**Product**
A two-legged humanoid robot with two arms and five-fingered hands. It carries cartons in warehouses.

**Who needs it, and why**
- Warehouse operators whose aisles, steps and shelves were built for people and cannot be rebuilt for wheeled carriers.
- Cartons are now carried by hand over short, irregular routes.

**What it must do**
- Carry a closed carton of 520 x 350 x 260 mm and 10 kg in all, 5 kg a hand. The carton has no handles, stands flat on its shelf, and may be dusty.
- Hold it for the whole working time, steps included.
- See the aisle ahead and its own hands.
- Run 2 hours at an average of 450 W from a 48 V battery that is changed without tools.

**Limits**
- Height, standing straight: 1,950 mm at most, for doors and conveyor bridges.
- Mass without carton: 85 kg at most, for the site's service hoist.
- Stumble: 2.5 times the loaded weight on one corner of one foot, without damage.
- Dry, dusty halls, 10 to 30 °C.

**Safety**
- Stop of category 1 to IEC 60204-1, from a button on the robot and by radio.
- No restart until somebody resets it on the robot.
- If power fails, it must not drop to the floor at once.

**Business**
- 40 robots a year.
- Parts and labour: 90,000 euros a robot at most.

**Maker**
- A small machine builder with its own mills and lathes.
- No moulds or dies can be paid off at this volume.
- Two fitters build each robot with hand tools and a bench press.

The designer's answer:

**1. Loads at the limits**

I size for 85 kg of robot and 10 kg of carton: 95 kg, or 932 N. A stumble puts 2.5 x 932 = 2.3 kN on one corner of a foot. The carton hangs 49 N on each hand.

**2. Holding a carton that has no handles**

Hands under the carton need a gap, and it stands flat. Fingers alone are too weak: 0.8 N m at a knuckle is 9 N at a tip 85 mm away. So the arms squeeze the carton between two rubber palm pads of 48 x 44 mm.

- On clean card (friction about 0.95) each side needs 49 / 0.95 = 52 N. I take 106 N. On dusty card (0.6) that holds 2 x 0.6 x 106 = 127 N, a step of 1.3 g. A friction grip should hold twice the weight, so each hand needs a folding lip that swings under the carton once it is lifted. It must reach 130 mm down, half the carton's height; its room beside the next carton and its weight on the elbow are to be checked.
- Each pad sits on a raised heel, clear of the wrist. The fingers only lie on.
- Elbow: 106 N x 0.32 m = 34 N m, and the forearm's weight adds about 4. The common 70 mm drive is rated 28, so the elbow gets a longer motor and gear, rated 42.
- Wrist pitch: 106 N x 0.083 m = 9 N m, about 10 with the hand's weight. The common 50 mm drive is rated 7; the long one 12.

**3. Twenty-nine joints from four drive diameters**

Each leg has six axes, each arm seven, the neck two and the waist one. One drive size everywhere would put 112 mm drums at the wrists; a special drive for each joint would cost more. I use diameters of 112, 85, 70 and 50 mm in eight variants; those of one diameter share most pieces.

- Legs: the knee turns at 450 degrees a second, 75 rpm. A 100:1 gear would need 7,500 rpm from the motor; a 29:1 cycloidal gear needs 2,175.
- Arms: they are slower and hold for long, so 100:1 strain wave gears keep the motors small.
- Brakes on shoulders, elbows and the twists of upper arm and forearm give 0.9 N m x 100 = 90 N m at the output. At the twists the gear sets the limit, with 57 N m at peak.
- Every drive's shaft is hollow, so cables pass through the body's joints; only at the ankle one runs past.
- Lip seals keep dust out and grease in.

**4. Legs that carry on both sides**

A thigh plate on one side only lies 50 mm off the load line: 2.3 kN x 0.05 m = 115 N m of tilt on each drive. I make the thigh a fork of two 11 mm plates, with a ball bearing opposite each drive's output.

- Knee: in the working stance it stands 84 mm ahead of the ankle. On one leg that is 932 x 0.084 = 78 N m, against 85 rated and 250 peak.
- Hip roll: with one foot up, the body and the free leg pull about 100 N m. That is over the rated 85, but for only half of each stride (root mean square 71), and under the 180 allowed. The leg hangs 96 mm ahead of this drive's bearing, so it has two crossed roller rows.

**5. Two small drives at the ankle**

Standing on the toe's edge takes 932 x 0.114 = 106 N m. One 85 mm drive gives 70, so a drive for each axis would mean a 112 mm drum at the ankle. Instead two 85 mm drives sit in the shin, with 50 mm cranks and links to an axle 50 mm behind the ankle. Together they pitch the foot with 140 N m at peak and 48 rated, so it can stand on the toe's edge only for moments; against each other they roll it. Roll needs 932 x 0.057 = 53 N m and is limited to 60.

At peak each link pulls 70 / 0.05 = 1,400 N. The heel axle is tapered steel, 18 mm in the middle, at about 160 MPa.

Each foot stands on four 5 kN load cells, which leaves about twice the stumble's force.

**6. A trunk of flat plates**

A cast trunk needs tooling that 40 a year cannot repay. Eight 6061 plates, laser-cut or milled, are screwed into a box round the battery. The rear plate keeps a post on each side of the battery's window for the waist's torque. Four dowels in each shoulder plate take the arm's moments.

**7. Supply, stop and sight**

- The battery holds 48 V x 25 Ah = 1,200 Wh in 65 cells. Aged to 80 %, it still gives 960 Wh, against the 900 needed; 20 Ah would then leave 768 Wh, or 1.7 h. It slides in from behind, under a hatch with two thumb screws.
- Button and radio stop open a two-channel relay. The robot sets its load down and crouches; after 3 s two contactors cut the drives. A reset button re-arms it.
- If the supply fails, the drivers short their motors, and the legs sink damped.
- The camera looks 35 degrees down with 80 degrees of height: from 5 above the horizon to 75 below it, and to 100 at full nod.

**8. Making**

- Drive caps, housings, flanges, carriers and covers: turned aluminium. Seats that must run true are cut in one chucking where they open to the same side.
- Shafts: turned 42CrMo4, ground where a seal runs.
- Joint brackets, the legs' side plates, cranks and links: milled 7075. Loaded inside corners get fillets.
- Arm tubes, spacers, foot plates and frame: 6061.
- Shims and coupling bars: laser-cut stainless steel. Wire tubes: drawn stainless tube, sawn and ground. Circuit boards: FR4.
- Body covers, palms and fingers: PA12, sintered from powder and mostly 2.5 mm thick in the shells. It needs no mould, so posts and ducts are built in.
- Visor: polycarbonate, drawn hot over a simple tool. Soles and pads: cut rubber sheet. Knee rings: cut ABS sheet.
- Bought: motors, gears, bearings, brakes, encoders, finger motors, battery, computer, lidar, camera, safety parts and screws.

**9. Cables**

Each limb has one fused branch with 48 V and a CAN pair, which runs from drive to drive. A 7 mm leg cable passes a tube of 18 mm bore, with slack to twist.

**10. Assembly and service**

1. Press the bearings onto each rotor on the bench, slide it into its drive, close the drive and test it.
2. Screw the waist and hip yaw drives to the pelvis, then add the hip brackets with the roll and pitch drives.
3. Build each shin with its ankle and foot. Bolt the thigh's drive plate to the hip and the shin to that plate, then slide the other half of the thigh onto its bearings.
4. Ream the shoulder dowel holes through the bare frame, then build the frame on the waist, with its drives and electronics.
5. Fit head, trunk shells, battery and hatch.
6. Build the forearms with their hands, then the arms, and bolt them to the shoulders. Hang the robot by its two eyes, zero the joints and prove the stops.

Opening a thigh pulls its two bonded bearings off, and they are renewed.

**11. Check against the brief**

- 10 kg carton: within the ratings when gripped level with its centre, but with only a tenth to spare at the elbow, and less in a step, so to be tested; missed off centre, and on dusty card without the lips. Two pads resist turning with about 2 x 0.95 x 106 N x 0.0176 m = 3.5 N m, so 120 mm off centre the limit is about 3 kg on clean card, and 1.9 kg on dusty card. The carry is drawn with the pads about that far behind the carton's middle, so the hands must reach 120 mm further forward, where shoulder roll and arm twist are to be checked. The controller first lifts it a few millimetres and, if it turns, sets it down to grip again nearer the heavy end, as far as the arms reach.
- Holding for 2 hours: to be tested. Elbow and wrist run near their ratings, so their heat at 30 °C is to be worked out.
- Sight: the field of view covers the aisle and, at full nod, the hands, drawn about 94 degrees down; to be tested with a carton held.
- Run time: 1,200 / 450 = 2.7 h when new, and 960 / 450 = 2.1 h at 80 % of its capacity. The 450 W average is to be tested.
- Tool-free battery change: met, with two thumb screws. The robot must hang from the hoist meanwhile, as its legs have no brakes.
- Height: 110 + 375 + 410 + 199 + 445 + 201 = 1,740 mm. Met.
- Mass: estimated at 65.5 kg; a tally by piece gives about 75 kg. Either meets 85 kg before the changes of section 12; the first robot is to be weighed.
- Stumble: missed, and to be tested. The cells have the margin, but at a front cell the force turns the ankle with 2.3 kN x 0.096 m = 220 N m. That is over its 140, so the ankle gives way and its gears are driven backward. The same force passes 165 mm from the hip and, at a rear cell, 156 mm from the knee: 380 and 360 N m, over their 250. The gears of all three joints need a higher shock rating, to be worked out for pitch and roll at the corner, and the foot needs rubber stops at the ends of its travel.
- Dust and temperature: to be tested. The trunk's fans need a dust filter.
- Stop and reset: provided as asked; to be proved on each robot. 3 s may be too short to set the load down: to be worked out, and the relay's delay with it.
- Power failure: the legs sink damped; whether it tips over is to be worked out, then tested. Missed for the carton: the wrists have no brakes, so it may slip. Both axes of each wrist need a spring-applied brake, which makes their drives longer, and the palm heel over the yaw drive must grow with it.
- Cost: not costed; parts and hours are to be summed against 90,000 euros. Shared drive pieces, flat frame plates and mould-free covers serve it.
- Making: no moulds but the visor's simple tool, which the maker can mill. Laser cutting, grinding and sintering go outside. The fitters' hours for 40 a year are to be worked out.
- Climbing steps: not shown. The knee's torque on the site's highest step is to be worked out.
- Other trade-offs: a deep crouch exceeds the knees' rated torque and must be short; how short is to be worked out. With the toes more than 35 degrees up, the ankle loses some roll. With the head turned aside, the chin meets the shoulder before the full nod.

**12. Open points**

Not yet in the model that follows:

- Holding up its release: carton lips, longer reach, wrist brakes with deeper palm heels, stronger gears at ankle, knee and hip pitch, foot stops and the fans' filter.

design.py (build123d, millimetres) builds the pieces and their assembly, and ends with product, the parts list, where each made piece names the folder of its shop programs. Part 1 of 5:

FILE: design.py
"""Warehouse humanoid: 29 body axes on hollow-shaft drives, two five-fingered hands, carrying a carton."""
import functools
import math
from bisect import bisect
from dataclasses import dataclass, replace
from itertools import accumulate

from build123d import *


YEARLY = 40

# Fits, on the diameter
SLIP = 0.03  # pilots
SNUG = 0.06  # a milled eye on a turned cover
EASY = 0.12  # spigots of covers and yokes
BOND = 0.04  # seats bonded with retaining compound
TIGHT = 0.01  # bearing seats
WARM = 0.0004  # outer rings of the crossed rollers, as a share of the diameter: what their aluminium seats outgrow them by in 33 K
FIRM = 0.02  # outer rings of the ankle's bearings, its bushes, and the wire tubes
FLOAT = 0.02  # play of a bearing ring that must slide
PRESS = 0.04  # the heel axle in its reamed hole, H7/s6
SEAL_LIP, SEAL_RIM = 0.5, 0.2  # squeeze of the shaft seals
LEAD = 0.5  # lead-in chamfers
WALL = 2.5  # printed covers
SEAM = 0.5  # gap between covers

# Metric screws are class 12.9 (button heads 10.9) and go in with medium threadlocker: pitch, clearance hole, head, counterbore, key
METRIC = {2: (0.4, 2.4, 3.8, 4.2, 1.5), 2.5: (0.45, 2.9, 4.5, 5, 2), 3: (0.5, 3.4, 5.5, 6, 2.5), 4: (0.7, 4.5, 7, 7.5, 3),
          5: (0.8, 5.5, 8.5, 9.5, 4), 6: (1, 6.6, 10, 11, 5), 8: (1.25, 9, 13, 14, 6)}
TAPPING, TAPPING_PILOT = 2.9, 2.3  # thread-forming screws in the printed pieces

# Skeleton. Each link is drawn upright about its own joint; the robot faces -y and its left is +x.
LEG_X, ANKLE_Y, ANKLE_Z = 110, -10, 110
THIGH, SHIN = 410, 375
WAIST_Y, WAIST_Z = -54, 199  # from the hip centres
SHOULDER_X, SHOULDER_Z = 204, 325  # from the waist flange
NECK_Z = 445  # pitch axis
UPPER_ARM, ELBOW_OFFSET = 255, 18
FOREARM, WRIST_OFFSET = 238, 51

HIP_BEND, SHIN_LEAN = 22, 13
ARM_POSE = {"shoulder pitch": (-13.6, -29.7), "shoulder roll": (37, 36), "arm twist": (30.4, 14.6), "elbow": (74, 78.7),
            "forearm twist": (-52.7, -38.8), "wrist pitch": (4.6, 14.1), "wrist yaw": (-23.6, -1.7)}
FINGERS, FINGER_POSE = ("index", "middle", "ring", "little"), (0.9, 0.9)
THUMB_POSE = {"swing": (9, 9), "bend": (9, 9)}
CARTON, CARTON_AT = (520, 350, 260), (15, -243, 780)


@dataclass(frozen=True)
class Drive:
    """A hollow-shaft joint drive. z = 0 is its mounting face, the output looks to +z, the cable notch to +x."""
    name: str
    d: float
    length: float
    face: float  # the output flange stands this far out
    pilot: float
    flange: float
    seal: tuple  # outside, width
    roller: tuple  # crossed roller bearing: bore, outside, width
    lip: float  # wall in front of that bearing
    kind: str  # of reducer; both kinds turn their output against the motor
    mesh: float  # pitch circle of its flexspline, or of its ring of pins
    gear: float  # reducer's length
    hub: float  # thickness of the reducer's output disc
    ratio: int
    stator: tuple  # outside, bore, length
    ball: tuple  # rotor bearings: bore, outside, width
    tube: float  # wire tube, outside
    brake: bool
    mount: tuple  # screws into the reducer's ring: size, length, count, circle, plate under the head
    output: tuple  # screws into the reducer's output, likewise
    lid: tuple  # bolts from the cover through to the bearing cap: size, length, circle
    dowel: tuple  # through the flange into link and reducer: diameter, length
    room: float  # depth behind the board
    back: float  # the cover's end wall
    eye: float  # centre hole of board and cover
    cord: float  # of the O-ring under the board's rim
    tracks: tuple  # outside of the output and rotor encoder rings
    leads: tuple  # the motor's three wires: radius, first angle, step, thickness
    socket: tuple  # from radius, to radius, width, hole for a power pin
    tap: float  # fuse, A, on the socket's pin that feeds a thinner cable
    amps: tuple  # in the motor, at rated and at peak torque
    torque: tuple  # rated, peak, N m at the output
    grams: tuple  # crossed roller, reducer ring, reducer output, reducer input, stator, rotor
    rows: int = 1  # crossed roller bearings, side by side
    bears: tuple = ()  # mean and peak torque of a reducer that is stronger than its motor
    tie: int = 0  # length of the cap's own screws, from the front, where the bolts reach only the reducer's ring
    kin: "Drive" = None  # it is built of that drive's pieces,
    own: tuple = ()  # but for these

    front = property(lambda s: -s.lip - s.rows * s.roller[2])  # rear face of the crossed rollers
    shim = property(lambda s: s.front - SHIM + NIP)  # the reducer clamps both their rings from here
    joint = property(lambda s: s.front + s.roller[2] / 2)  # flange meets reducer
    nose = property(lambda s: s.front - s.hub - 0.5)  # front face of the reducer's input
    roller_seat = property(lambda s: round(s.roller[1] * (1 - WARM), 2))
    input_seal = property(lambda s: (s.ball[0], *ROTOR_SEALS[s.ball[0]][0]))
    tube_seal = property(lambda s: (s.tube, *ROTOR_SEALS[s.ball[0]][1]))
    spring = property(lambda s: (s.ball[1] - 0.2 - 2 * WAVES[s.ball[0]][0], s.ball[1] - 0.2))  # inside, outside
    neck = property(lambda s: s.front - SPIGOT)  # bearing cap meets reducer
    rear = property(lambda s: s.front - s.gear)
    coil = property(lambda s: s.rear - 0.5)  # the stator's seat
    plug = property(lambda s: s.back + s.room - s.length)  # cover meets carrier; rear face of the board
    deck = property(lambda s: s.plug + BOARD)  # its front face
    track = property(lambda s: s.deck + 2.1)  # the encoder rings clear the chips
    web = property(lambda s: s.deck + ENCODER_ROOM)  # carrier meets housing
    carrier = property(lambda s: s.web + CARRIER_WEB)
    board = property(lambda s: s.stator[0] - 0.2)
    rim = property(lambda s: s.stator[0] - 4 * s.cord)  # inside of carrier and cover
    skirt = property(lambda s: s.d - 2 * min(s.back, 1.5))  # the cover's lip goes round the carrier
    flat = property(lambda s: 0.47 * s.ball[0])  # on the shaft's nose, from the axis
    way = property(lambda s: s.plug - s.room * 0.575)  # level of the bus cable
    thread = property(lambda s: math.ceil(s.mount[1] - s.mount[4] + s.neck) + 1)  # depth of the ring's tapped holes
    tie_thread = property(lambda s: 6 * s.lid[0] * bool(s.tie))  # and of those in which the cap's screws meet the bolts

    def owner(self, part):
        return self.kin if self.kin and part not in self.own else self

    def piece(self, part):
        return f"{self.owner(part).name} {part}"


# Drives. Bearing cap, reducer, housing, carrier and cover are stacked on spigots and bolted through, metal to metal
BOARD, ENCODER_ROOM, CARRIER_WEB, TUBE_WALL, SHOULDER_RING = 1.6, 5, 2, 0.5, 0.8
SPIGOT, SKIRT, GEAR_WALL = 1.2, 3, 1.8
SHIM, NIP = 0.2, 0.03  # a shim behind each ring of the crossed roller, picked from 0.15 to 0.45 in steps of 0.025, so that the ring stands so far proud of its pocket
ROTOR_SEALS = {25: ((32, 4), (27, 4)), 17: ((23, 3), (19, 3)), 10: ((14, 3), (11, 2))}  # by shaft: outside and width of the lip seals on it and on the wire tube
WAVE = (0.25, 4, 1.5, 3)  # crest-to-crest spring behind the rear rotor bearing: strip, turns, fitted height, free height; 21 N, and 14 to 25 over all tolerances
WAVES = {25: (1.7, 5), 17: (1.4, 4), 10: (1.1, 3)}  # by shaft: its width, and waves in a turn
BRAKE = (44, 8, 38)  # outside, length, disc
BRAKE_LEAD = (23.5, 240, 2.5)  # its two wires: radius, angle, room for both
# The strain wave gears are the flat sizes 25, 20 and 14; the cycloidal ones have two discs of 29 lobes in 30 pins
LEG = Drive("Leg", 112, 76, 12, 84, 74, (80, 4), (70, 86, 8), 2, "cycloidal", 84, 23.5, 4.5, -29, (98, 72, 21), (25, 32, 4), 19, False,
            (5, 25, 6, 95, 3), (6, 30, 6, 56, 4), (3, 70, 104), (6, 30), 10, 2, 28, 1.5, (40, 56), (42, 42, 52, 2.5), (22, 44, 16, 2.4), 10, (17, 50), (85, 250), (115, 360, 320, 50, 430, 165))
SHOULDER = Drive("Shoulder", 85, 69, 8, 61, 52, (58, 3), (50, 66, 8), 2, "strain wave", 63.5, 20.5, 4.5, -100, (71, 44, 12), (17, 23, 4), 13, True,
                 (3, 20, 6, 75, 2.8), (4, 25, 6, 39, 3), (3, 65, 77), (4, 22), 7.5, 1.5, 20, 1.5, (30, 44), (28.8, 40, 45, 1.5), (15.5, 25, 12, 1.3), 1, (6, 12), (45, 90), (80, 180, 65, 70, 125, 48))
ARM = Drive("Arm", 70, 67, 8, 50, 42, (47, 3), (40, 56, 8), 1.5, "strain wave", 50.8, 17.5, 4.5, -100, (56, 34, 13), (17, 23, 4), 13, True,
            (3, 20, 6, 62, 2.8), (4, 25, 6, 31, 3.5), (3, 60, 62), (4, 22), 7.5, 1.5, 20, 1, (30, 44), (23.5, 50, 56, 1.5), (15.5, 25, 12, 1.3), 3, (5.4, 11), (28, 57), (65, 115, 45, 38, 85, 30))
WRIST = Drive("Wrist", 50, 48, 6, 30, 22, (27, 3), (20, 31, 5), 1.5, "strain wave", 35.6, 14.3, 3, -100, (39, 25, 10.5), (10, 15, 4), 7, False,
              (2, 16, 6, 44, 1.9), (2.5, 16, 4, 14, 2), (2, 45, 44), (3, 18), 5.2, 1.2, 11, 1, (18, 26), (14.3, 73, 86, 1), (9.5, 16, 8, 0.9), 0, (1.4, 3), (7, 15), (15, 52, 16, 14, 34, 12))
WORKS = ("reducer ring", "reducer output", "reducer input", "input seal", "tube seal", "stator", "rotor")
ANKLE = replace(SHOULDER, name="Ankle", kin=SHOULDER, own=(*WORKS, "grommet"), kind="cycloidal", ratio=-29, stator=(71, 44, 20), brake=False, torque=(24, 70), grams=(80, 180, 130, 25, 215, 80))
# The leg overhangs the hip roll drive: two crossed rollers share its 9.3 kN at peak torque, and are rated 19.6 together
HIP = replace(LEG, name="Hip", kin=LEG, own=("bearing cap", "flange", "wire tube"), rows=2, length=84, mount=(5, 35, 6, 95, 5), output=(6, 40, 6, 56, 6), dowel=(6, 40))
# Elbow and wrist pitch hold the squeeze on the load for the whole carry: they have longer motors, and the high-torque gears of their size, with a long cup
LONG = (*WORKS, "housing", "shaft", "wire tube")
ELBOW_DRIVE = replace(ARM, name="Elbow", kin=ARM, own=LONG, length=84, gear=28.5, stator=(56, 34, 19), lid=(3, 75, 62), torque=(42, 80), bears=(52, 107), grams=(65, 185, 60, 55, 130, 48))
WRIST_PITCH = replace(WRIST, name="Wrist pitch", kin=WRIST, own=(*LONG, "bearing cap"), length=63, gear=24.3, stator=(39, 25, 15.5), tie=10, amps=(1.8, 3), torque=(12, 20), bears=(14, 36),
                      grams=(15, 85, 22, 20, 54, 21))
KINDS = (LEG, HIP, SHOULDER, ANKLE, ARM, ELBOW_DRIVE, WRIST, WRIST_PITCH)
OUTBOARD = (40, 52, 7)  # bearing 6808
MOUTH = 4  # length of the nylon bush where the cable leaves a drive
# Joints that share a stronger drive are held to these torques, N m, by the controller
LIMITS = {"waist": 120, "hip yaw": 120, "hip roll": 180, "ankle roll": 60, "arm twist": 50, "forearm twist": 17, "neck yaw": 10, "neck pitch": 10}


def seat(origin, out, toward):
    """A drive's place in a link: the middle of its mounting face, the way its output looks, and the way its cable leaves."""
    return Plane(origin, x_dir=toward, z_dir=out)


def clocked(plane, toward):
    return seat(plane.origin, plane.z_dir, toward)


def shifted(plane, by):
    return seat(plane.origin + Vector(by), plane.z_dir, plane.x_dir)


def polar(r, angle, x=0, y=0):
    return x + r * math.cos(math.radians(angle)), y + r * math.sin(math.radians(angle))


def ring(count, circle, start=None):
    """Hole centres on a circle; without a start, +x lies midway between two."""
    return [polar(circle / 2, (180 / count if start is None else start) + k * 360 / count) for k in range(count)]


def pairs(*points):
    """Each point and its mirror image in x."""
    return [(s * x, y) for x, y in points for s in (-1, 1)]


X, Y, Z = Vector(1, 0, 0), Vector(0, 1, 0), Vector(0, 0, 1)

# Pelvis and hips
PELVIS_Z = (93, 103)
COLUMN = (128, 113, 120.5)  # waist column: outside, bore, screw circle
PELVIS_POSTS = pairs((72, -64), (40, 62))
HIP_YAW_SEAT = seat((0, 0, PELVIS_Z[1]), -Z, Y)
HIP_ROLL_SEAT = seat((0, 86, 0), -Y, Z)
HIP_PLATE, HIP_UPRIGHT = (19, 44), 10  # the yaw bracket's top plate: thickness, half width; its upright
HIP_HOOD = (30, 62, -35, 35, 56)  # behind the upright, round the roll drive: depth, radius; levels of its toe, and of the ends of its deepest part
WAIST_SEAT = seat((0, 0, -LEG.face), Z, -Y)
# Radii in the inside corners of the brackets
COVES = {"hip yaw": 10, "hip roll": 7, "shoulder": 8, "arm root": 10, "elbow": 16, "forearm": 6, "wrist": 6, "wrist link": 3}

# Thigh and shin
DRUM_X = 42  # half the width of a hip or knee drive with its plate
LEG_SEAT = seat((DRUM_X - LEG.length, 0, 0), -X, -Z)
THIGH_X = (45, 56)  # faces of the side plates
THIGH_SPOOL, THIGH_BAR = (-12, -185), (-35, -248)
THIGH_WEB, THIGH_WEB_SCREWS = (17, 27, -290, -120), [(22, -170), (22, -250)]
THIGH_BLOCK, THIGH_BLOCK_SCREWS = (-44, -20, -346, -264), [(-32, -274), (-37, -339)]
KNEE_BUMPER, KNEE_BUMPERS = (16, 7), pairs((36.5, -331))  # it kneels on these
THIGH_COVER = ((-4, -143), (14, -268), 30, 20)  # centres, radius, height
THIGH_COVER_SCREWS = [(14, -135), (26, -280)]
CAP_SCREWS = ring(3, 76, 60)
KNEE_R = 62.5
KNEE_EYE = (LEG.d + SNUG, 2 * (KNEE_R - WALL - SEAM))  # the shin's side plate sits on the knee drive's cover: bore, outside
KNEE_TAIL, KNEE_SCREWS = (-27, -86), [(-27, -83), (-12, -66)]
SHIN_X = (34, 38, 44)  # inner face, web, outer face
SHIN_FRONT = ((-45, -72), (-21, -352))  # ends of the front edge
SHIN_SPACERS = [(29, -84), (22, -294)]
SHIN_FRONT_SCREWS = (113, 215)  # down the front edge
ANKLE_DRIVES = {"upper": (-1, 8, -152), "lower": (1, 16, -238)}  # side, y, z
ANKLE_BLOCK_SCREWS = [(-9, 30), (9, 30), (0, 48)]  # from the ankle's axis
CRANK, LINK_X = 50, 66
CRANK_PLATE, BOSS, FLARE = 8, 10, 8  # the ball's boss is so wide at its tip, and runs into the lever in that radius
HEEL_AXLE = (18, 9.5)  # in the clevis, and at the balls
ZERO_ARM = (76, 62)  # the crank's long arm: length, angle below the lever
ZERO_RELIEF = (72, 2)  # in that arm's inner face, round its tip, where it swings past the shin's front plate
BALL_JOINT, BALL_SPACER = (6, 16, 9, 5, 13), 1  # spherical bearing GEG6: bore, outside, widths, ball
NEEDLE = (12, 24, 16)  # needle and angular contact bearing NKIA5901; the pair locates the foot sideways
CROSS_D, CROSS_X, CROSS_FLAT, LUG_Y, ROLL_PIN = 26, 22, 10.9, 12, (10, 50)
SOLE, SOLE_PLATE, FOOT_PLATE = 3, 5, 10
CELL, CELL_BUTTON = (19, 5.5), (6, 1)  # the sole plate touches the foot only on these buttons
FOOT = (58, -115, 92)  # half width, toe, heel
CLEVIS_X, CLEVIS_SCREWS = 12, [(0, -18), (0, 12), (0, 42)]
LOAD_CELLS, FOOT_POSTS = pairs((36, -96), (32, 72)), pairs((20, -16), (20, 24))
POST_GRIP = 5  # foot plate under the heads of the shell's screws
SOLE_SCREWS, SOLE_SCREW = pairs((42, -66), (42, 44)), (5, 6, 4, 10, 3)  # shoulder screws: thread, shoulder and its length, head and its height

# Trunk: sections of the shell (z, half width, front, back, crease x, y, flank x, y), then the frame
TRUNK = [(-6, 131, -117, 92, 74, -109, 107, -60), (60, 137, -120, 98, 77, -111, 111, -62), (130, 140, -123, 104, 80, -113, 113, -63),
         (190, 143, -126, 108, 88, -113, 118, -63), (235, 152, -128, 110, 108, -107, 136, -62), (270, 161, -128, 110, 129, -97, 152, -56),
         (305, 165, -126, 107, 138, -89, 159, -50), (333, 165, -119, 102, 138, -81, 159, -46), (358, 162, -101, 92, 134, -67, 155, -38),
         (367, 158, -84, 87, 129, -61, 151, -34), (378, 149, -56, 80, 118, -53, 141, -29), (392, 112, -47, 68, 84, -43, 104, -23), (404, 77, -45, 57, 56, -36, 71, -19),
         (416, 54, -45, 49, 38, -33, 50, -18), (432, 45, -45, 45, 32, -32, 42, -17), (461, 45, -45, 45, 32, -32, 42, -17)]
ARMHOLE_X = (146, 151)
NECKLINE = [(-170, 359), (-52, 333, 60), (52, 333, 60), (170, 359)]
FRAME_Y = (45, 50)
FRAME_HALF = {"front": (96, 108), "rear": (111, 114)}  # half widths at foot and waist; the rear plate's posts carry the waist's torque past the battery
BATTERY_CORNER = 7  # radius in its window
BASE_TOP, TRAY_Z, SHELF_Z, NECK_PLATE_Z = 13, (38, 46), (238, 246), (368, 376)
SHOULDER_PLATE_X = (127, 137)
FRAME_SCREWS = pairs((30, 6), (80, 6), (88, sum(TRAY_Z) / 2), (100, sum(SHELF_Z) / 2), (132, 268), (132, 292), (36, sum(NECK_PLATE_Z) / 2))
SHOULDER_DOWEL, SHOULDER_DOWELS = (5, 12), pairs((132, 255), (132, 352))  # they take the arms' moments
CHEST_POSTS, BACK_POSTS, COLLAR_POSTS = pairs((92, 75), (94, 205)), pairs((60, 24), (108, 222)), pairs((50, 30))
FLANK_SCREW, FLANK_X = (14, 120), (123, 133, 135.5)  # y, z; faces of the chest's tab, and the head's seat in the back shell
BATTERY, BATTERY_SCREWS = (156, 118, 186), pairs((87, 140))
HATCH, HATCH_KNOBS = (97, 43, 235), 96  # half width, bottom, top; y of the flats under its thumb screws
DOCK_Z, PANEL_Z = 70, 140  # the battery's plug in front; its on-off button and charging socket behind
DOCK_SCREWS = pairs((33, DOCK_Z))
COMPUTER_SCREWS, LIDAR_Z = pairs((58, 100), (58, 200)), 271
LIDAR_SCREWS = pairs((26, LIDAR_Z - 14), (26, LIDAR_Z + 14))
FANS, FAN_HOLES, STOP_Z, EYES = pairs((42, 288)), [(-20, -20), (20, 20)], 312, pairs((88, 356))
EYE_WELL = (44, 334)  # width, bottom
STOP_BOX, STOP_BOXES = (56, 34, 24), {"Safety relay": (-76, 330), "Radio stop": (76, 330)}
CONVERTER, CONVERTER_Z = (76, 36, 22), 34
POWER_BOARD, POWER_SCREWS, STANDOFF = (124, 80), pairs((57, -35), (57, 35)), 6
# Each branch's CAN plug on the power board: bus, its place, and where its pair joins the branch's cable
CAN_PLUGS = [("left leg", (24.5, 14), (60, 24)), ("right leg", (-46, 14), (-60, 24)), ("left arm", (23, 7), (52, 0)), ("right arm", (-54, 9.5), (-52, 0)),
             ("body", (21, 23.5), (60, 12)), ("body", (-15.5, 33), (0, 30))]
CONTACTORS, IMU_AT = pairs((108, -17)), (62, -24)
BEZEL_SCREWS = [(-14, -62), (14, -62)]  # y, z from the shoulder

# Neck and head; rows of the head: y, half width, bottom, top
NECK_YAW_SEAT = seat((0, 0, NECK_PLATE_Z[1] - 4 - NECK_Z), Z, Y)
NECK_PITCH_SEAT = seat((-20, 0, 0), -X, -Z)
HEAD = [(79, 8, 102, 124), (77, 21, 85, 139), (70, 38, 64, 157), (55, 57, 41, 176), (30, 72, 20, 191), (0, 79, 6, 199), (-30, 80, -9, 201), (-60, 76, -26, 199), (-82, 70, -36, 194)]
HEAD_MID, HEAD_FULL, VISOR_DEPTH, VISOR_WALL = 115, (2.6, 2.5), 42.5, 2.4
HEAD_BAND = (11, 0.8)  # the raised rim round the face: width, height
VISOR_RIM, MAGNET, MAGNETS = 1.5, (8, 3), pairs((48, 160), (46, 20))  # the visor's frame
HEAD_POSTS = pairs((14, 58), (14, 88))
# The camera looks down: it sees from 5 degrees over the horizon to 75 under it, and to 100 at full nod
CAMERA_TILT, CAMERA_VIEW, CAMERA_SCREWS = 35, (127, 80), pairs((22.5, 0))
CAMERA_SEAT = seat((0, -86, 122), (-Y).rotate(Axis.X, CAMERA_TILT), X)

# Right arm; the left one is its mirror image
SHOULDER_PITCH_SEAT = seat((SHOULDER_X - SHOULDER_PLATE_X[1] + 6, 0, 0), -X, -Z)
SHOULDER_ROLL_SEAT = seat((0, 24, 0), Y, X)
CAP_R, CAP_SLOT, CAP_POSTS = 65, (30.5, 44), [(42, -30), (42, 30)]
SHOULDER_PAD = (2, 22)  # on the bracket between roll drive and hub, under the cap's posts: height, toe
COLLAR_SLOTS = range(180, 361, 20)
SHOULDER_HUB, ARM_ROOT, FOREARM_ROOT = 8, (12, 48), (11, 12)  # plates: at the pitch drive; thickness and width; upright and base
ARM_TWIST_SEAT = seat((0, 0, -88), Z, X)
UPPER_TUBE = (88, -82, -203, 72, 80)  # diameter, top, bottom, mouth, screw circle
ELBOW_SEAT = seat((-28, 0, 0), -X, (0, *polar(1, 45)))
FOREARM_TWIST_SEAT = seat((0, 0, -131), -Z, -X)
TWIST_PLUG, TWIST_WELL = 28, (26, 14)  # that drive's outer plug from the axis; end and width of the slot over it
INLINE, INLINE_AT = (16, 7, 6), 26  # the plug in the lead from elbow to forearm, and its distance from the elbow's axis
FOREARM_TOP, FOREARM_SEAM, FOREARM_CIRCLES, FOREARM_NOSE = -53, -110, (50, 75.5), (71, 80)
WRIST_TUBE = (54, 42, -200)  # diameter, bore, end
WRIST_SCREWS = pairs(polar(24, 20), polar(24, -20))
WRIST_PITCH_SEAT = seat((0, 23, 0), Y, Z)
WRIST_YAW_SEAT = seat((-18, 0, 0), -X, Y)
CUFF, CUFF_SCREWS = (118, 90, 1, -27), [(-15, -19), (-6, -19)]

# Right hand: its back looks to -x
BACK_X, KNUCKLE_X, KNUCKLE_Z, FINGER_PITCH = -23, -14, -74, 18.5
PHALANX, FINGER_R, FORK = 44, 8.5, (6.05, 8.45)
GEARBOX = (40, -9, 6, 5, 4.25)  # finger motor: length, back, front, half width of motor and of gearbox
BAR_STUD, BAR_PIN, BAR = (6.5, 82), (6, -138), 1.2  # radius and angle of the coupling bar's two pins; its thickness
KEY, SLEEVE, MOTOR_SCREW, LEAD_X = 5, 9.5, 22, -12
THUMB_AT, THUMB_KNUCKLE, THUMB_DROOP, THUMB_LEAD, THUMB_WIRES = (3, -30, -47), 52, 18, 12.5, 15
PALM_SCREWS, HEEL_SCREWS = pairs((FINGER_PITCH, -41)), pairs((19, -20))
GRIP_TILT, GRIP_REACH = 19, 50  # the palm pad's face: its lean toward the fingers, and its distance from the wrist; it clears the yaw drive and the cuff


# ---------------------------------------------------------------- sketches and features

def outline(*corners):
    """A polygon through (x, y) or (x, y, corner radius)."""
    points, arcs = [Vector(c[0], c[1]) for c in corners], []
    for k, c in enumerate(corners):
        p, r = points[k], c[2] if len(c) > 2 else 0
        u, v = (points[k - 1] - p).normalized(), (points[(k + 1) % len(points)] - p).normalized()
        half = math.acos(max(-1, u.dot(v))) / 2
        arcs.append((p + u * (r / math.tan(half)), p + (u + v).normalized() * (r / math.sin(half) - r), p + v * (r / math.tan(half))) if r else (p, None, p))
    return closed(arcs)


def wrap(*circles):
    """The outline of a band laid counter-clockwise round circles (x, y, r); r = 0 is a corner."""
    normals, arcs = [], []
    for (x0, y0, r0), (x1, y1, r1) in zip(circles, circles[1:] + circles[:1]):
        normals.append(math.degrees(math.atan2(y1 - y0, x1 - x0) - math.acos((r0 - r1) / math.hypot(x1 - x0, y1 - y0))))
    for k, (x, y, r) in enumerate(circles):
        a, turn = normals[k - 1], (normals[k] - normals[k - 1]) % 360
        arcs.append([Vector(polar(r, a + turn * t, x, y)) if r or t != 0.5 else None for t in (0, 0.5, 1)])
    return closed(arcs)


def meet(a, ra, b, rb):
    """Where two circles cross, to the right of the way from a to b."""
    span = math.dist(a, b)
    return polar(ra, math.degrees(math.atan2(b[1] - a[1], b[0] - a[0]) - math.acos((span ** 2 + ra ** 2 - rb ** 2) / (2 * span * ra))), *a)


def blend(r, *shapes):
    """Shapes joined into one, with a radius in each inside corner."""
    with BuildSketch() as joined:
        add(shapes)
        face, inside = joined.face(), []
        for corner in face.vertices():
            p = Vector(corner)
            way = sum((e % 0 if (e @ 0 - p).length < 1e-4 else -(e % 1) for e in face.edges() if min((e @ t - p).length for t in (0, 1)) < 1e-4 and not e.is_closed), Vector())
            if way.length > 0.01 and not face.is_inside(p + way.normalized() * 0.05):
                inside.append(corner)
        fillet(inside, r)
    return joined.face()


def closed(arcs):
    edges = []
    for (a, middle, b), following in zip(arcs, arcs[1:] + arcs[:1]):
        if middle is not None:
            edges.append(Edge.make_three_point_arc(a, middle, b))
        if (following[0] - b).length > 1e-6:
            edges.append(Edge.make_line(b, following[0]))
    return Face(Wire(edges))


def box(x0, x1, y0, y1, r=0):
    return outline((x0, y0, r), (x1, y0, r), (x1, y1, r), (x0, y1, r))


def disc(d, at=(0, 0)):
    return Face(Wire.make_circle(d / 2, Plane((*at, 0))))


def slot(a, b, width):
    return wrap((*a, width / 2), (*b, width / 2))


ADD, CUT, KEEP = Mode.ADD, Mode.SUBTRACT, Mode.INTERSECT
SIDE, FRONT, TOP = Plane.YZ, Plane.XZ, Plane.XY  # sketches in (y, z), (x, z), (x, y)


def pad(sketch, plane, a, b, mode=ADD):
    """Extrudes a sketch, or several, between two levels above the plane."""
    faces = sketch if isinstance(sketch, list) else [sketch]
    extrude([f.moved(plane.offset(min(a, b)).location) for f in faces], abs(b - a), dir=plane.z_dir, mode=mode)


def along_x(sketch, a, b, mode=ADD):
    pad(sketch, SIDE, a, b, mode)


def along_y(sketch, a, b, mode=ADD):
    pad(sketch, FRONT, -a, -b, mode)


def along_z(sketch, a, b, mode=ADD):
    pad(sketch, TOP, a, b, mode)


def turn(profile, plane=TOP, at=((0, 0),), mode=ADD):
    """Revolves a profile of (diameter, z) or (diameter, z, corner radius) about the plane's normal, at each point."""
    half = outline(*[(p[0] / 2, *p[1:]) for p in profile]).moved(FRONT.location)
    with BuildPart() as feature:
        revolve(half, Axis.Z)
    add([feature.part.moved(plane.location * Pos(*p)) for p in at], mode=mode)


def tube(bore, d, a, b, plane=TOP, at=((0, 0),), mode=ADD):
    turn([(bore, a), (d, a), (d, b), (bore, b)], plane, at, mode)


def facing(axis, level):
    """The plane at that level whose normal is the axis, and a function that brings a sketch's points onto it."""
    base = SIDE if axis.X else FRONT if axis.Y else TOP
    plane = seat(Vector(*map(abs, axis)) * level, axis, base.x_dir)
    return plane, lambda points: [(u, v * plane.y_dir.dot(base.y_dir)) for u, v in points]


def holes(axis, level, points, profile):
    """Holes into the face that looks along the axis; the profile is (diameter, depth) from the mouth in."""
    plane, onto = facing(axis, level)
    turn([(0, -profile[0][1]), *[(d, -depth) for d, depth in profile], (0, -profile[-1][1])], plane, onto(points), CUT)


def plain(d, depth):
    return [(d, 0), (d, depth)]


def tapped(size, depth):
    """A blind thread, drilled three pitches deeper."""
    pitch = METRIC[size][0]
    return [(size, 0), (size, depth), (size - pitch, depth), (size - pitch, depth + 3 * pitch)]


def sunk(size, head, depth):
    """A clearance hole, counterbored for the head."""
    _, clear, _, wide, _ = METRIC[size]
    return [(wide, 0), (wide, head), (clear, head), (clear, depth)]


def cleared(size, depth):
    return plain(METRIC[size][1], depth)


def led_in(d, depth):
    return [(d + 2 * LEAD, 0), (d, LEAD), (d, depth)]


def screw_circle(screws, plane, start, top):
    size, _, count, circle, under = screws
    _, clear, _, wide, _ = METRIC[size]
    turn([(0, start - 1), (clear, start - 1), (clear, start + under), (wide, start + under), (wide, top + 3), (0, top + 3)], plane, ring(count, circle), CUT)


def cove(corner, u, v, r):
    """The room between a bracket's legs, which run from the corner along u and v, each 1 or -1; it is cut out, and leaves a fillet."""
    x, y = corner
    return outline((x, y, r), (x + u * 200, y), (x + u * 200, y + v * 200), (x, y + v * 200))


def drive_mount(drive, plane, thick):
    """In the plate that carries a drive: the H7 bore for its pilot and the counterbored screw circle."""
    turn([(0, 0), (drive.pilot + 2 * LEAD, 0), (drive.pilot, LEAD), (drive.pilot, thick), (0, thick)], plane, mode=CUT)
    screw_circle(drive.mount, plane, 0, thick)


def drive_hub(drive, plane, thick, groove=0, cable=0, fillet=0):
    """In the link on a drive's output: the H7 recess for the flange, bore, a groove for the cable, and screw circle and dowel hole, which run on through a fillet."""
    z, top, bore = drive.face, drive.face + thick, cable_bore(drive)
    turn([(0, z - 1), (drive.flange + 0.6, z - 1), (drive.flange, z - 0.7), (drive.flange, z), (bore, z), (bore, top), (0, top)], plane, mode=CUT)
    screw_circle(drive.output, plane, z, top + fillet)
    tube(0, drive.dowel[0], z, top + fillet, plane, [(-drive.output[3] / 2, 0)], CUT)
    if groove:
        pad(slot((0, 0), (groove, 0), cable + 1), plane, cable_level(drive, cable) - cable / 2 - 0.3, top, CUT)
        pad(slot((0, 0), (2 * cable, 0), cable + 1), plane, z, top, CUT)


def cable_bore(drive):
    return drive.tube + (3 if drive.d == LEG.d else 1)


def cable_level(drive, cable):
    """Where a cable runs after it has turned out of the hollow shaft."""
    return drive.face + max(cable + 1, 5) - (cable > 4.5 and drive.d < LEG.d) - (drive.d == WRIST.d)


def evened(rows, count):
    """Rows at even steps, on curves that pass through the given ones and never overshoot them."""
    steps = [math.hypot(b[0] - a[0], max(abs(v - u) for u, v in zip(a[1:], b[1:]))) for a, b in zip(rows, rows[1:])]
    rates = [[(v - u) / h for u, v in zip(a, b)] for a, b, h in zip(rows, rows[1:], steps)]
    slopes = [rates[0], *([2 * p * q / (p + q) if p * q > 0 else 0 for p, q in zip(a, b)] for a, b in zip(rates, rates[1:])), rates[-1]]
    out = []
    for i in range(count):
        s, k = i * sum(steps) / (count - 1), 0
        while k < len(steps) - 1 and s > steps[k]:
            s, k = s - steps[k], k + 1
        t, h = s / steps[k], steps[k]
        out.append([(1 + 2 * t) * (1 - t) ** 2 * a + t * (1 - t) ** 2 * h * p + t * t * (3 - 2 * t) * b + t * t * (t - 1) * h * q
                    for a, b, p, q in zip(rows[k], rows[k + 1], slopes[k], slopes[k + 1])])
    return out


def oval(plane, half, low, high, mid, full):
    """A section on the plane, widest at mid; full is 2 for an ellipse and 6 for nearly square, above and below."""
    edges = []
    for rise, power in zip((high - mid, low - mid), full):
        turns = [k * math.pi / 200 for k in range(201)]
        fine = [Vector(half * math.copysign(abs(math.cos(t)) ** (2 / power), math.cos(t)), mid + rise * round(math.sin(t), 12) ** (2 / power)) for t in turns]
        run = [0, *accumulate((b - a).length for a, b in zip(fine, fine[1:]))]
        spots = [(bisect(run, s := run[-1] * k / 12) - 1, s) for k in range(1, 12)]
        points = [fine[0], *(fine[i] + (fine[i + 1] - fine[i]) * ((s - run[i]) / (run[i + 1] - run[i])) for i, s in spots), fine[-1]]
        ways = [Vector(0, way * rise).normalized() * (run[-1] / 12) for way in (1, -1)]
        edges.append(Edge.make_spline(points, ways, parameters=list(range(13)), scale=False))
    return Wire(edges).moved(plane.location)


def lofted(sections):
    return Solid.make_loft(sections)


def mirrored(part):
    with BuildPart() as other:
        add(mirror(part, SIDE, mode=Mode.PRIVATE))
    return other.part


# ---------------------------------------------------------------- drives

def lid_bolts(k):
    """One of six places is left to the socket."""
    return ring(6, k.lid[2], 0)[1:]


def drive_cap(k):
    """Holds the seal and the crossed roller bearing."""
    roller, pilot = k.roller_seat, k.pilot - SLIP
    with BuildPart() as cap:
        turn([(k.seal[0], k.seal[1] - 0.3), (k.seal[0] + 0.6, k.seal[1]), (pilot - 2 * LEAD, k.seal[1]), (pilot, k.seal[1] - LEAD), (pilot, 0), (k.d - 2 * LEAD, 0),
              (k.d, -LEAD), (k.d, k.neck), (roller + 0.6, k.neck), (roller, k.neck + 0.3), (roller, -k.lip), (k.seal[0], -k.lip)])
        holes(Z, 0, ring(k.mount[2], k.mount[3]), cleared(k.mount[0], -k.neck))
        holes(Z, 0, lid_bolts(k), sunk(k.lid[0], k.lid[0] + 0.2, -k.neck) if k.tie else plain(k.lid[0], -k.neck))
    return cap.part


def drive_housing(k, ribbed=False):
    """Holds the stator; ribbed, it is cut back to a thin wall between the bolts."""
    top, stator = k.rear + SPIGOT, k.stator[0] + BOND
    with BuildPart() as housing:
        turn([(k.stator[0] - 1, top), (k.d, top), (k.d, k.web), (stator + 0.6, k.web), (stator, k.web + 0.3), (stator, k.coil), (k.stator[0] - 1, k.coil)])
        if ribbed:
            along_z(blend(5, disc(k.stator[0] + 5), *[disc(9, p) for p in lid_bolts(k)]), k.web, top, KEEP)
        holes(Z, top, lid_bolts(k), cleared(k.lid[0], top - k.web))
    return housing.part


def drive_flange(k, hollow=False):
    d, seat_d, bore = k.flange - SLIP, k.roller[0] + TIGHT, k.tube - FIRM
    with BuildPart() as flange:
        turn([(bore + 2, k.face), (d - 0.6, k.face), (d, k.face - 0.3), (d, -k.lip), (seat_d, -k.lip), (seat_d, k.joint + 0.3), (seat_d - 0.6, k.joint),
              (bore + 0.6, k.joint), (bore, k.joint + 0.3), (bore, k.face - 1)])
        if hollow:
            tube(k.tube + 6, k.output[3] - 12, k.joint, k.face - 3, mode=CUT)
        holes(Z, k.face, ring(k.output[2], k.output[3]), cleared(k.output[0], k.face - k.joint))
        holes(Z, k.face, [(-k.output[3] / 2, 0)], plain(k.dowel[0], k.face - k.joint))
    return flange.part


def rotor_bearings(k):
    """Levels of the rear faces of the front and the rear rotor bearing."""
    return k.rear + GEAR_WALL - SHOULDER_RING - k.ball[2], k.web + SHOULDER_RING + WAVE[2]


def rotor_stop(k):
    """The magnet rotor is bonded against the shaft's collar at this level."""
    return rotor_bearings(k)[0] - 1.2


def drive_shaft(k, stock=0):
    """Its front journal carries the bearing, the seal's track and, ahead of that, the flat; it is turned larger by the stock, and ground."""
    (front, rear), d, bore = rotor_bearings(k), k.ball[0] + TIGHT, k.tube + 1 - 0.5 * (k.d == WRIST.d)
    nose, tail, land = k.nose - k.tube_seal[2] - 0.3, k.web - 0.6, k.ball[0] + 2 - BOND
    with BuildPart() as shaft:
        turn([(bore, nose), (d - 2 * LEAD, nose), (d + stock, nose - LEAD - stock / 2), (d + stock, front), (land, front), (land, front - 0.4), (k.ball[0] + 4, front - 0.4),
              (k.ball[0] + 4, rotor_stop(k)), (land, rotor_stop(k)), (land, rear + k.ball[2]), (d, rear + k.ball[2]), (d, tail + 0.3), (d - 0.6, tail), (bore, tail)])
        along_z(box(k.flat, d, -d, d), k.rear + GEAR_WALL + k.input_seal[2] + 0.2, nose, CUT)
    return shaft.part


def drive_carrier(k):
    """Holds the rear rotor bearing, which slides against a wave spring, the brake, and the board on its O-ring."""
    seat_d, floor, d = k.ball[1] + FLOAT, k.web + SHOULDER_RING, k.stator[0] + BOND - SLIP
    nose, hub, clear, ledge = rotor_bearings(k)[1] + k.ball[2], k.ball[1] + 4, k.spring[0], k.deck + 0.8 * k.cord
    with BuildPart() as carrier:
        turn([(seat_d + 0.6, nose), (hub - 0.6, nose), (hub, nose - 0.3), (hub, k.carrier), (d - 0.6, k.carrier), (d, k.carrier - 0.3), (d, k.web), (k.d, k.web),
              (k.d, k.plug + SKIRT + 0.2), (k.skirt - SLIP, k.plug + SKIRT + 0.2), (k.skirt - SLIP, k.plug), (k.stator[0], k.plug), (k.stator[0], ledge), (k.rim, ledge),
              (k.rim, k.web), (clear, k.web), (clear, floor), (seat_d, floor), (seat_d, nose - 0.3)])
        holes(-Z, k.plug, lid_bolts(k), cleared(k.lid[0], k.web - k.plug))
        for at, wire in lead_holes(k):
            holes(-Z, k.web, [at], plain(wire + 1.5, CARRIER_WEB))
    return carrier.part


def phase_angles(k):
    return [k.leads[1] + n * k.leads[2] for n in range(3)]


def lead_holes(k):
    """Right over the driver's pads: place and thickness of each phase wire, then of the brake's pair."""
    return [(polar(k.leads[0], a), k.leads[3]) for a in phase_angles(k)] + [(polar(*BRAKE_LEAD[:2]), BRAKE_LEAD[2])] * k.brake


def socket_notch(k, less=0):
    return slot((k.rim / 2, 0), (k.d, 0), k.socket[2] - less)


def journal_levels(k):
    """Shoulder and tip of the outboard bearing's journal."""
    shoulder = -k.length - (THIGH_X[0] - DRUM_X)
    return shoulder, shoulder - OUTBOARD[2]


def drive_cover(k, journal=False):
    """The rear cover seats on the carrier, inside its own lip; at hip and knee it carries the journal of the outboard bearing."""
    floor, end, lip = k.plug - k.room, -k.length, k.plug + SKIRT
    (shoulder, tip), seat_d = journal_levels(k), OUTBOARD[0] + TIGHT
    middle = [(seat_d + 3, end), (seat_d + 3, shoulder), (seat_d, shoulder), (seat_d, tip + LEAD), (seat_d - 2 * LEAD, tip), (k.eye, tip)] if journal else [(k.eye, end)]
    with BuildPart() as cover:
        turn([(k.rim, k.plug), (k.skirt, k.plug), (k.skirt, lip - 0.3), (k.skirt + 0.6, lip), (k.d, lip), (k.d, end + LEAD), (k.d - 2 * LEAD, end), *middle, (k.eye, floor),
              (k.rim - 2, floor), (k.rim - 2, floor + 2), (k.rim, floor + 2)])
        holes(-Z, end, lid_bolts(k), sunk(k.lid[0], k.lid[0] + 0.2, k.back + k.room))
        along_z(socket_notch(k), end, lip, CUT)
    return cover.part


def drive_tube(k):
    """Ground, and pressed into the flange: it carries the output's encoder ring."""
    with BuildPart() as wire_tube:
        tube(k.tube - 2 * TUBE_WALL, k.tube, k.track + 0.5, k.face - MOUTH)
    return wire_tube.part


def outer_shim(k):
    return make_ring(gear_sizes(k)[0] + 1, k.roller[1] - 0.4, 0, SHIM)


def inner_shim(k):
    return make_ring(k.roller[0] + 0.3, gear_sizes(k)[0] - 0.3, 0, SHIM)


def make_mouth_bush(k):
    d, bore = k.tube, k.tube - 2 * TUBE_WALL
    with BuildPart() as bush:
        turn([(bore, -MOUTH), (d, -MOUTH), (d, -1), (d + 2 - FIRM, 0), (d + 1.4, 0), (bore + 0.4, -1), (bore, -2)])
    return bush.part


def make_eye_plug(k, bore=0):
    """Shuts the cover's eye, from outside; with a bore it is the grommet for a cable."""
    d = k.eye + FIRM
    with BuildPart() as plug:
        turn([(bore, -0.8), (d + 1, -0.8), (d + 2, 0), (d, 0), (d, k.back - 0.3), (d - 0.6, k.back), (d - 2, k.back), (d - 2, 0), (bore, 0)])
    return plug.part


def socket_pins(k):
    """Plus, minus, the CAN pair, then the fused tap: x, y, hole."""
    x, y = sum(k.socket[:2]) / 2, k.socket[2] / 4 - 0.3
    tap = (k.socket[1] - 2, 0, 1.3) if k is LEG else (x, 0, 0.8)
    return [(x + along * y, across * y, hole) for along, hole in ((1, k.socket[3]), (-1, 0.7)) for across in (1, -1)] + [tap] * bool(k.tap)


def drive_board(k):
    with BuildPart() as board:
        tube(k.eye, k.board, 0, BOARD)
        along_z([disc(hole, at) for *at, hole in socket_pins(k)], 0, BOARD, CUT)
    return board.part


def make_leg_bearing_cap(): return drive_cap(LEG)
def make_leg_housing(): return drive_housing(LEG, ribbed=True)
def make_leg_flange(): return drive_flange(LEG, hollow=True)
def make_leg_shaft(): return drive_shaft(LEG)
def make_leg_carrier(): return drive_carrier(LEG)
def make_leg_cover(): return drive_cover(LEG)
def make_leg_journal_cover(): return drive_cover(LEG, journal=True)
def make_leg_wire_tube(): return drive_tube(LEG)
def make_leg_driver(): return drive_board(LEG)
def make_leg_outer_shim(): return outer_shim(LEG)
def make_leg_inner_shim(): return inner_shim(LEG)
def make_hip_bearing_cap(): return drive_cap(HIP)
def make_hip_flange(): return drive_flange(HIP, hollow=True)
def make_hip_wire_tube(): return drive_tube(HIP)
def make_shoulder_bearing_cap(): return drive_cap(SHOULDER)
def make_shoulder_housing(): return drive_housing(SHOULDER, ribbed=True)
def make_shoulder_flange(): return drive_flange(SHOULDER)
def make_shoulder_shaft(): return drive_shaft(SHOULDER)
def make_shoulder_carrier(): return drive_carrier(SHOULDER)
def make_shoulder_cover(): return drive_cover(SHOULDER)
def make_shoulder_wire_tube(): return drive_tube(SHOULDER)
def make_shoulder_driver(): return drive_board(SHOULDER)
def make_shoulder_outer_shim(): return outer_shim(SHOULDER)
def make_shoulder_inner_shim(): return inner_shim(SHOULDER)
def make_arm_bearing_cap(): return drive_cap(ARM)
def make_arm_housing(): return drive_housing(ARM, ribbed=True)
def make_arm_flange(): return drive_flange(ARM)
def make_arm_shaft(): return drive_shaft(ARM)
def make_arm_carrier(): return drive_carrier(ARM)
def make_arm_cover(): return drive_cover(ARM)
def make_arm_wire_tube(): return drive_tube(ARM)
def make_arm_driver(): return drive_board(ARM)
def make_arm_outer_shim(): return outer_shim(ARM)
def make_arm_inner_shim(): return inner_shim(ARM)
def make_elbow_housing(): return drive_housing(ELBOW_DRIVE)
def make_elbow_shaft(): return drive_shaft(ELBOW_DRIVE)
def make_elbow_wire_tube(): return drive_tube(ELBOW_DRIVE)
def make_wrist_bearing_cap(): return drive_cap(WRIST)
def make_wrist_housing(): return drive_housing(WRIST)
def make_wrist_flange(): return drive_flange(WRIST)
def make_wrist_shaft(): return drive_shaft(WRIST)
def make_wrist_carrier(): return drive_carrier(WRIST)
def make_wrist_cover(): return drive_cover(WRIST)
def make_wrist_wire_tube(): return drive_tube(WRIST)
def make_wrist_driver(): return drive_board(WRIST)
def make_wrist_outer_shim(): return outer_shim(WRIST)
def make_wrist_inner_shim(): return inner_shim(WRIST)
def make_wrist_pitch_bearing_cap(): return drive_cap(WRIST_PITCH)
def make_wrist_pitch_housing(): return drive_housing(WRIST_PITCH)
def make_wrist_pitch_shaft(): return drive_shaft(WRIST_PITCH)
def make_wrist_pitch_wire_tube(): return drive_tube(WRIST_PITCH)


def make_ring(bore, d, a, b):
    with BuildPart() as part:
        tube(bore, d, a, b)
    return part.part


def make_seal(bore, d, width):
    return make_ring(bore - SEAL_LIP, d + SEAL_RIM, 0, width)


def make_inner_ring(bore, d, width):
    land = bore + 0.4 * (d - bore)
    with BuildPart() as part:
        turn([(bore + 0.6, 0), (land, 0), (land, width), (bore + 0.6, width), (bore, width - 0.3), (bore, 0.3)])
    return part.part


def make_outer_ring(bore, d, width):
    land = bore + 0.4 * (d - bore) + 0.1
    with BuildPart() as part:
        turn([(land, 0), (d - 0.6, 0), (d, 0.3), (d, width - 0.3), (d - 0.6, width), (land, width)])
    return part.part


def gear_sizes(k):
    """Outside of the reducer's output where it clamps the bearing, the level of its rear wall, and the outside of its input."""
    return k.roller[0] + 0.4 * (k.roller[1] - k.roller[0]), k.rear + GEAR_WALL, k.mesh - 2.6 if k.kind == "strain wave" else k.ball[0] + 12


def seal_collar(k):
    """Outside and top of the collar on the reducer's rear wall that holds the input seal."""
    return k.input_seal[1] + 3, k.rear + GEAR_WALL + k.input_seal[2]

def make_reducer_ring(k):
    land, wall, _ = gear_sizes(k)
    lip, spigot, seat_d, clear = k.roller_seat - SLIP, k.stator[0] - 1 - SLIP, k.ball[1] + BOND, k.ball[1] - 2
    nose, back, seal, (collar, top) = rotor_bearings(k)[0], k.rear + SPIGOT, k.input_seal[1], seal_collar(k)
    with BuildPart() as part:
        turn([(land + 1, k.shim), (lip, k.shim), (lip, k.neck), (k.d - 0.6, k.neck), (k.d, k.neck - 0.3), (k.d, back + 0.3), (k.d - 0.6, back), (spigot, back), (spigot, k.rear),
              (k.ball[1] + 4, k.rear), (k.ball[1] + 4, nose), (seat_d, nose), (seat_d, nose + k.ball[2]), (clear, nose + k.ball[2]), (clear, wall), (seal, wall), (seal, top),
              (collar, top), (collar, wall), (k.mesh + 1, wall), (k.mesh + 1, k.front - 2), (land + 1, k.front - 2)])
        holes(Z, k.neck, ring(k.mount[2], k.mount[3]), plain(k.mount[0], k.thread))
        holes(-Z, back, lid_bolts(k), cleared(k.lid[0], k.neck - back - k.tie_thread))
        if k.tie:
            holes(Z, k.neck, lid_bolts(k), plain(k.lid[0], k.tie_thread))
    return part.part


def dowel_stand(k):
    """How far the dowel stands out of each face of the flange."""
    return (k.dowel[1] - k.face + k.joint) / 2


def make_reducer_output(k):
    land, wall, inside = gear_sizes(k)
    floor, bore = k.front - k.hub, k.tube + 0.5
    with BuildPart() as part:
        turn([(bore, k.joint), (k.roller[0], k.joint), (k.roller[0], k.shim), (land, k.shim), (land, k.front - 2.3), (k.mesh, k.front - 2.3), (k.mesh, wall + 0.5),
              (inside + 0.6, wall + 0.5), (inside + 0.6, floor), (bore, floor)])
        holes(Z, k.joint, ring(k.output[2], k.output[3]), plain(k.output[0], k.joint - floor))
        holes(Z, k.joint, [(-k.output[3] / 2, 0)], plain(k.dowel[0], dowel_stand(k)))
    return part.part


def make_reducer_input(k):
    """Its nose holds the seal that runs on the wire tube."""
    (_, wall, d), (collar, top) = gear_sizes(k), seal_collar(k)
    with BuildPart() as part:
        along_z(disc(d), wall + 0.3, k.nose)
        along_z(disc(collar + 0.6 if k.kind == "strain wave" else d), wall, top + 0.3, CUT)
        holes(Z, k.nose, [(0, 0)], plain(*k.tube_seal[1:]))
        along_z(disc(k.ball[0] + TIGHT + BOND) & box(-d, k.flat + BOND / 2, -d, d), wall, k.front, CUT)
    return part.part


def make_stator(k):
    """Laminations, with the potted winding's heads on both sides."""
    d, bore, length = k.stator
    with BuildPart() as part:
        turn([(bore + 2, k.coil), (d - 0.6, k.coil), (d, k.coil - 0.3), (d, k.coil - length + 2), (d - 2, k.coil - length + 2), (d - 2, k.coil - length), (bore + 2, k.coil - length),
              (bore + 2, k.coil - length + 2), (bore, k.coil - length + 2), (bore, k.coil - 2), (bore + 2, k.coil - 2)])
    return part.part


def make_rotor(k):
    """The ring of magnets; its hub is set back on both sides, for the bearings' seats."""
    d, bore, hollow = k.stator[1] - 1, k.ball[0] + 2, k.ball[1] + 5
    front, rear, hub_rear = k.coil - 2, k.coil - k.stator[2] + 2, max(k.coil - k.stator[2] + 2, rotor_bearings(k)[1] + k.ball[2] + 0.5)
    with BuildPart() as part:
        tube(hollow, d, rear, front)
        tube(bore, hollow, hub_rear, rotor_stop(k))
    return part.part


def make_wave_spring(k):
    (strip, turns, fitted, _), (bore, d), waves = WAVE, k.spring, WAVES[k.ball[0]][1]
    pitch = (fitted + 0.2 - strip) / (turns - 1)
    with BuildPart() as part:
        tube(bore, d, -0.1, fitted + 0.1)
        for n in range(turns - 1):
            crests = [(wave + n % 2 / 2) * 360 / waves for wave in range(waves + 1)]
            along_z([outline(polar(1, (a + b) / 2), polar(d, a + 3), polar(d, b - 3)) for a, b in zip(crests, crests[1:])], n * pitch + strip - 0.1, (n + 1) * pitch - 0.1, CUT)
    return part.part


def make_brake_body():
    d, length, plate = BRAKE
    hub = ARM.ball[1] + 4 + BOND
    with BuildPart() as part:
        turn([(hub, 0), (d, 0), (d, length), (hub, length), (hub, 6.7), (plate + 1, 6.7), (plate + 1, 4.8), (hub, 4.8)])
        along_z(slot(polar(d / 2 - 1, BRAKE_LEAD[1]), polar(*BRAKE_LEAD[:2]), 3), 2, 4)
    return part.part


def make_brake_disc():
    with BuildPart() as part:
        turn([(19, 5), (BRAKE[2], 5), (BRAKE[2], 6.5), (24, 6.5), (24, 8), (19, 8)])
    return part.part


def make_rotor_encoder(k):
    """A magnetised ring, cranked so that its track lies level with the output's; its hub stops on the bearing."""
    z, bore, inside, hub, stop = k.web - 0.3, k.ball[0] + TIGHT + BOND, k.tracks[0] + 1, k.ball[0] + 1.8, rotor_bearings(k)[1]
    with BuildPart() as part:
        turn([(bore, stop), (hub, stop), (hub, z), (k.tracks[1], z), (k.tracks[1], k.track), (inside, k.track), (inside, z - 1.3), (bore, z - 1.3)])
    return part.part


def make_output_encoder(k):
    """Its lip stops on the end of the wire tube."""
    z, bore, lip = k.track, k.tube + BOND, k.tube - 2 * TUBE_WALL
    with BuildPart() as part:
        turn([(lip, z), (k.tracks[0], z), (k.tracks[0], z + 1), (k.tube + 2, z + 1), (k.tube + 2, z + 2), (bore, z + 2), (bore, z + 0.5), (lip, z + 0.5)])
    return part.part


def make_socket(k):
    """Keyed plugs back to back: the bus comes in at one and goes on from the other. The outer one fills the cover's notch, and is reached from outside."""
    with BuildPart() as part:
        along_z(box(k.socket[0], k.rim / 2, -k.socket[2] / 2 + 0.5, k.socket[2] / 2 - 0.5, 0.5), k.plug, k.plug - k.room + 0.5)
        along_z(socket_notch(k, 0.2) & disc(k.d), k.plug, -k.length)
    return part.part


# ---------------------------------------------------------------- standard parts

def make_screw(size, length):
    """ISO 4762."""
    _, _, head, _, key = METRIC[size]
    with BuildPart() as part:
        turn([(0, -length), (size * 0.76, -length), (size, size * 0.12 - length), (size, 0), (head, 0), (head, size * 0.9), (head - size * 0.18, size), (0, size)])
        along_z(outline(*ring(6, key / math.cos(math.pi / 6))), size * 0.45, size, CUT)
    return part.part


def make_button_screw(size, length):
    """ISO 7380."""
    head, high = size * 1.9, size * 0.55
    with BuildPart() as part:
        turn([(0, -length), (size * 0.76, -length), (size, size * 0.12 - length), (size, 0), (head, 0), (head, high * 0.15), (head * 0.9, high * 0.45), (head * 0.5, high), (0, high)])
        along_z(outline(*ring(6, size * 0.7)), high * 0.3, high, CUT)
    return part.part


def make_set_screw(size, length):
    """ISO 4026."""
    with BuildPart() as part:
        turn([(0, -length), (size * 0.76, -length), (size, size * 0.12 - length), (size, 0), (0, 0)])
        along_z(outline(*ring(6, size * 0.58)), -size * 0.6, 0, CUT)
    return part.part


def make_tapping_screw(length):
    with BuildPart() as part:
        turn([(0, -length), (0.6, -length), (TAPPING, 2.3 - length), (TAPPING, 0), (5.5, 0), (5.5, 1.4), (3.6, 2.4), (0, 2.4)])
    return part.part


def make_dowel(d, length):
    """ISO 2338."""
    with BuildPart() as part:
        turn([(0, 0), (d * 0.8, 0), (d, d * 0.1), (d, length - d * 0.1), (d * 0.8, length), (0, length)])
    return part.part


def make_o_ring(bore, cord):
    with BuildPart() as part:
        Torus((bore + cord) / 2, cord / 2)
    return part.part


def make_sole_screw():
    """A shoulder screw; z = 0 is its shoulder."""
    thread, d, length, head, high = SOLE_SCREW
    with BuildPart() as part:
        turn([(0, -7), (thread - 1, -7), (thread, -6.5), (thread, 0), (d - SLIP, 0), (d - SLIP, length), (head, length), (head, length + high), (0, length + high)])
        along_z(outline(*ring(6, 3.5)), length + 0.5, length + high, CUT)
    return part.part


def make_thumb_screw(length):
    """DIN 653 M5."""
    with BuildPart() as part:
        turn([(0, -length), (4, -length), (5, 0.5 - length), (5, 0), (19, 0), (20, 0.5), (20, 3.5), (19, 4), (0, 4)])
        along_z([disc(1.2, p) for p in ring(30, 20.4)], 0, 4, CUT)
    return part.part


def make_clinch_nut():
    """Self-clinching, M5."""
    with BuildPart() as part:
        turn([(5, -0.9), (6.4, -0.9), (6.4, 0), (8.7, 0), (8.7, 2), (5, 2)])
    return part.part


def make_nut():
    """ISO 4032 M8."""
    with BuildPart() as part:
        along_z(outline(*ring(6, 15, 0)) - disc(8), 0, 6.8)
    return part.part


# ---------------------------------------------------------------- pelvis and hips

def hip_yaw_seat(side):
    return seat((side * LEG_X, 0, PELVIS_Z[1]), -Z, (*polar(1, 90 + side * 60), 0))


def pelvis_outline(more=0):
    return wrap((0, WAIST_Y, 66 + more), (LEG_X, 0, 59 + more), (0, 16, 59 + more), (-LEG_X, 0, 59 + more))


def column_screws():
    return [(x, y + WAIST_Y) for x, y in ring(6, COLUMN[2], 0)]


def make_pelvis_plate():
    low, high = PELVIS_Z
    with BuildPart() as plate:
        along_z(pelvis_outline(), low, high)
        for side in (-1, 1):
            drive_mount(LEG, hip_yaw_seat(side), high - low)
        along_z(slot((0, WAIST_Y), (0, 34), 32), low, high, CUT)
        holes(-Z, low, column_screws(), sunk(4, 4.5, high - low))
        holes(-Z, low, PELVIS_POSTS, sunk(3, 3, high - low))
    return plate.part


def make_waist_column():
    d, bore, circle = COLUMN
    foot, top = PELVIS_Z[1] - WAIST_Z, -2
    with BuildPart() as column:
        turn([(bore + 2 * LEAD, foot), (d, foot), (d, foot + 18), (d - 8, foot + 18), (d - 8, top - 1), (d - 10, top), (LEG.pilot - 4, top), (LEG.pilot - 4, -LEG.face),
              (bore, -LEG.face), (bore, foot + LEAD)])
        drive_mount(LEG, WAIST_SEAT, LEG.face + top)
        holes(-Z, foot, ring(6, circle, 0), tapped(4, 12))
    return column.part
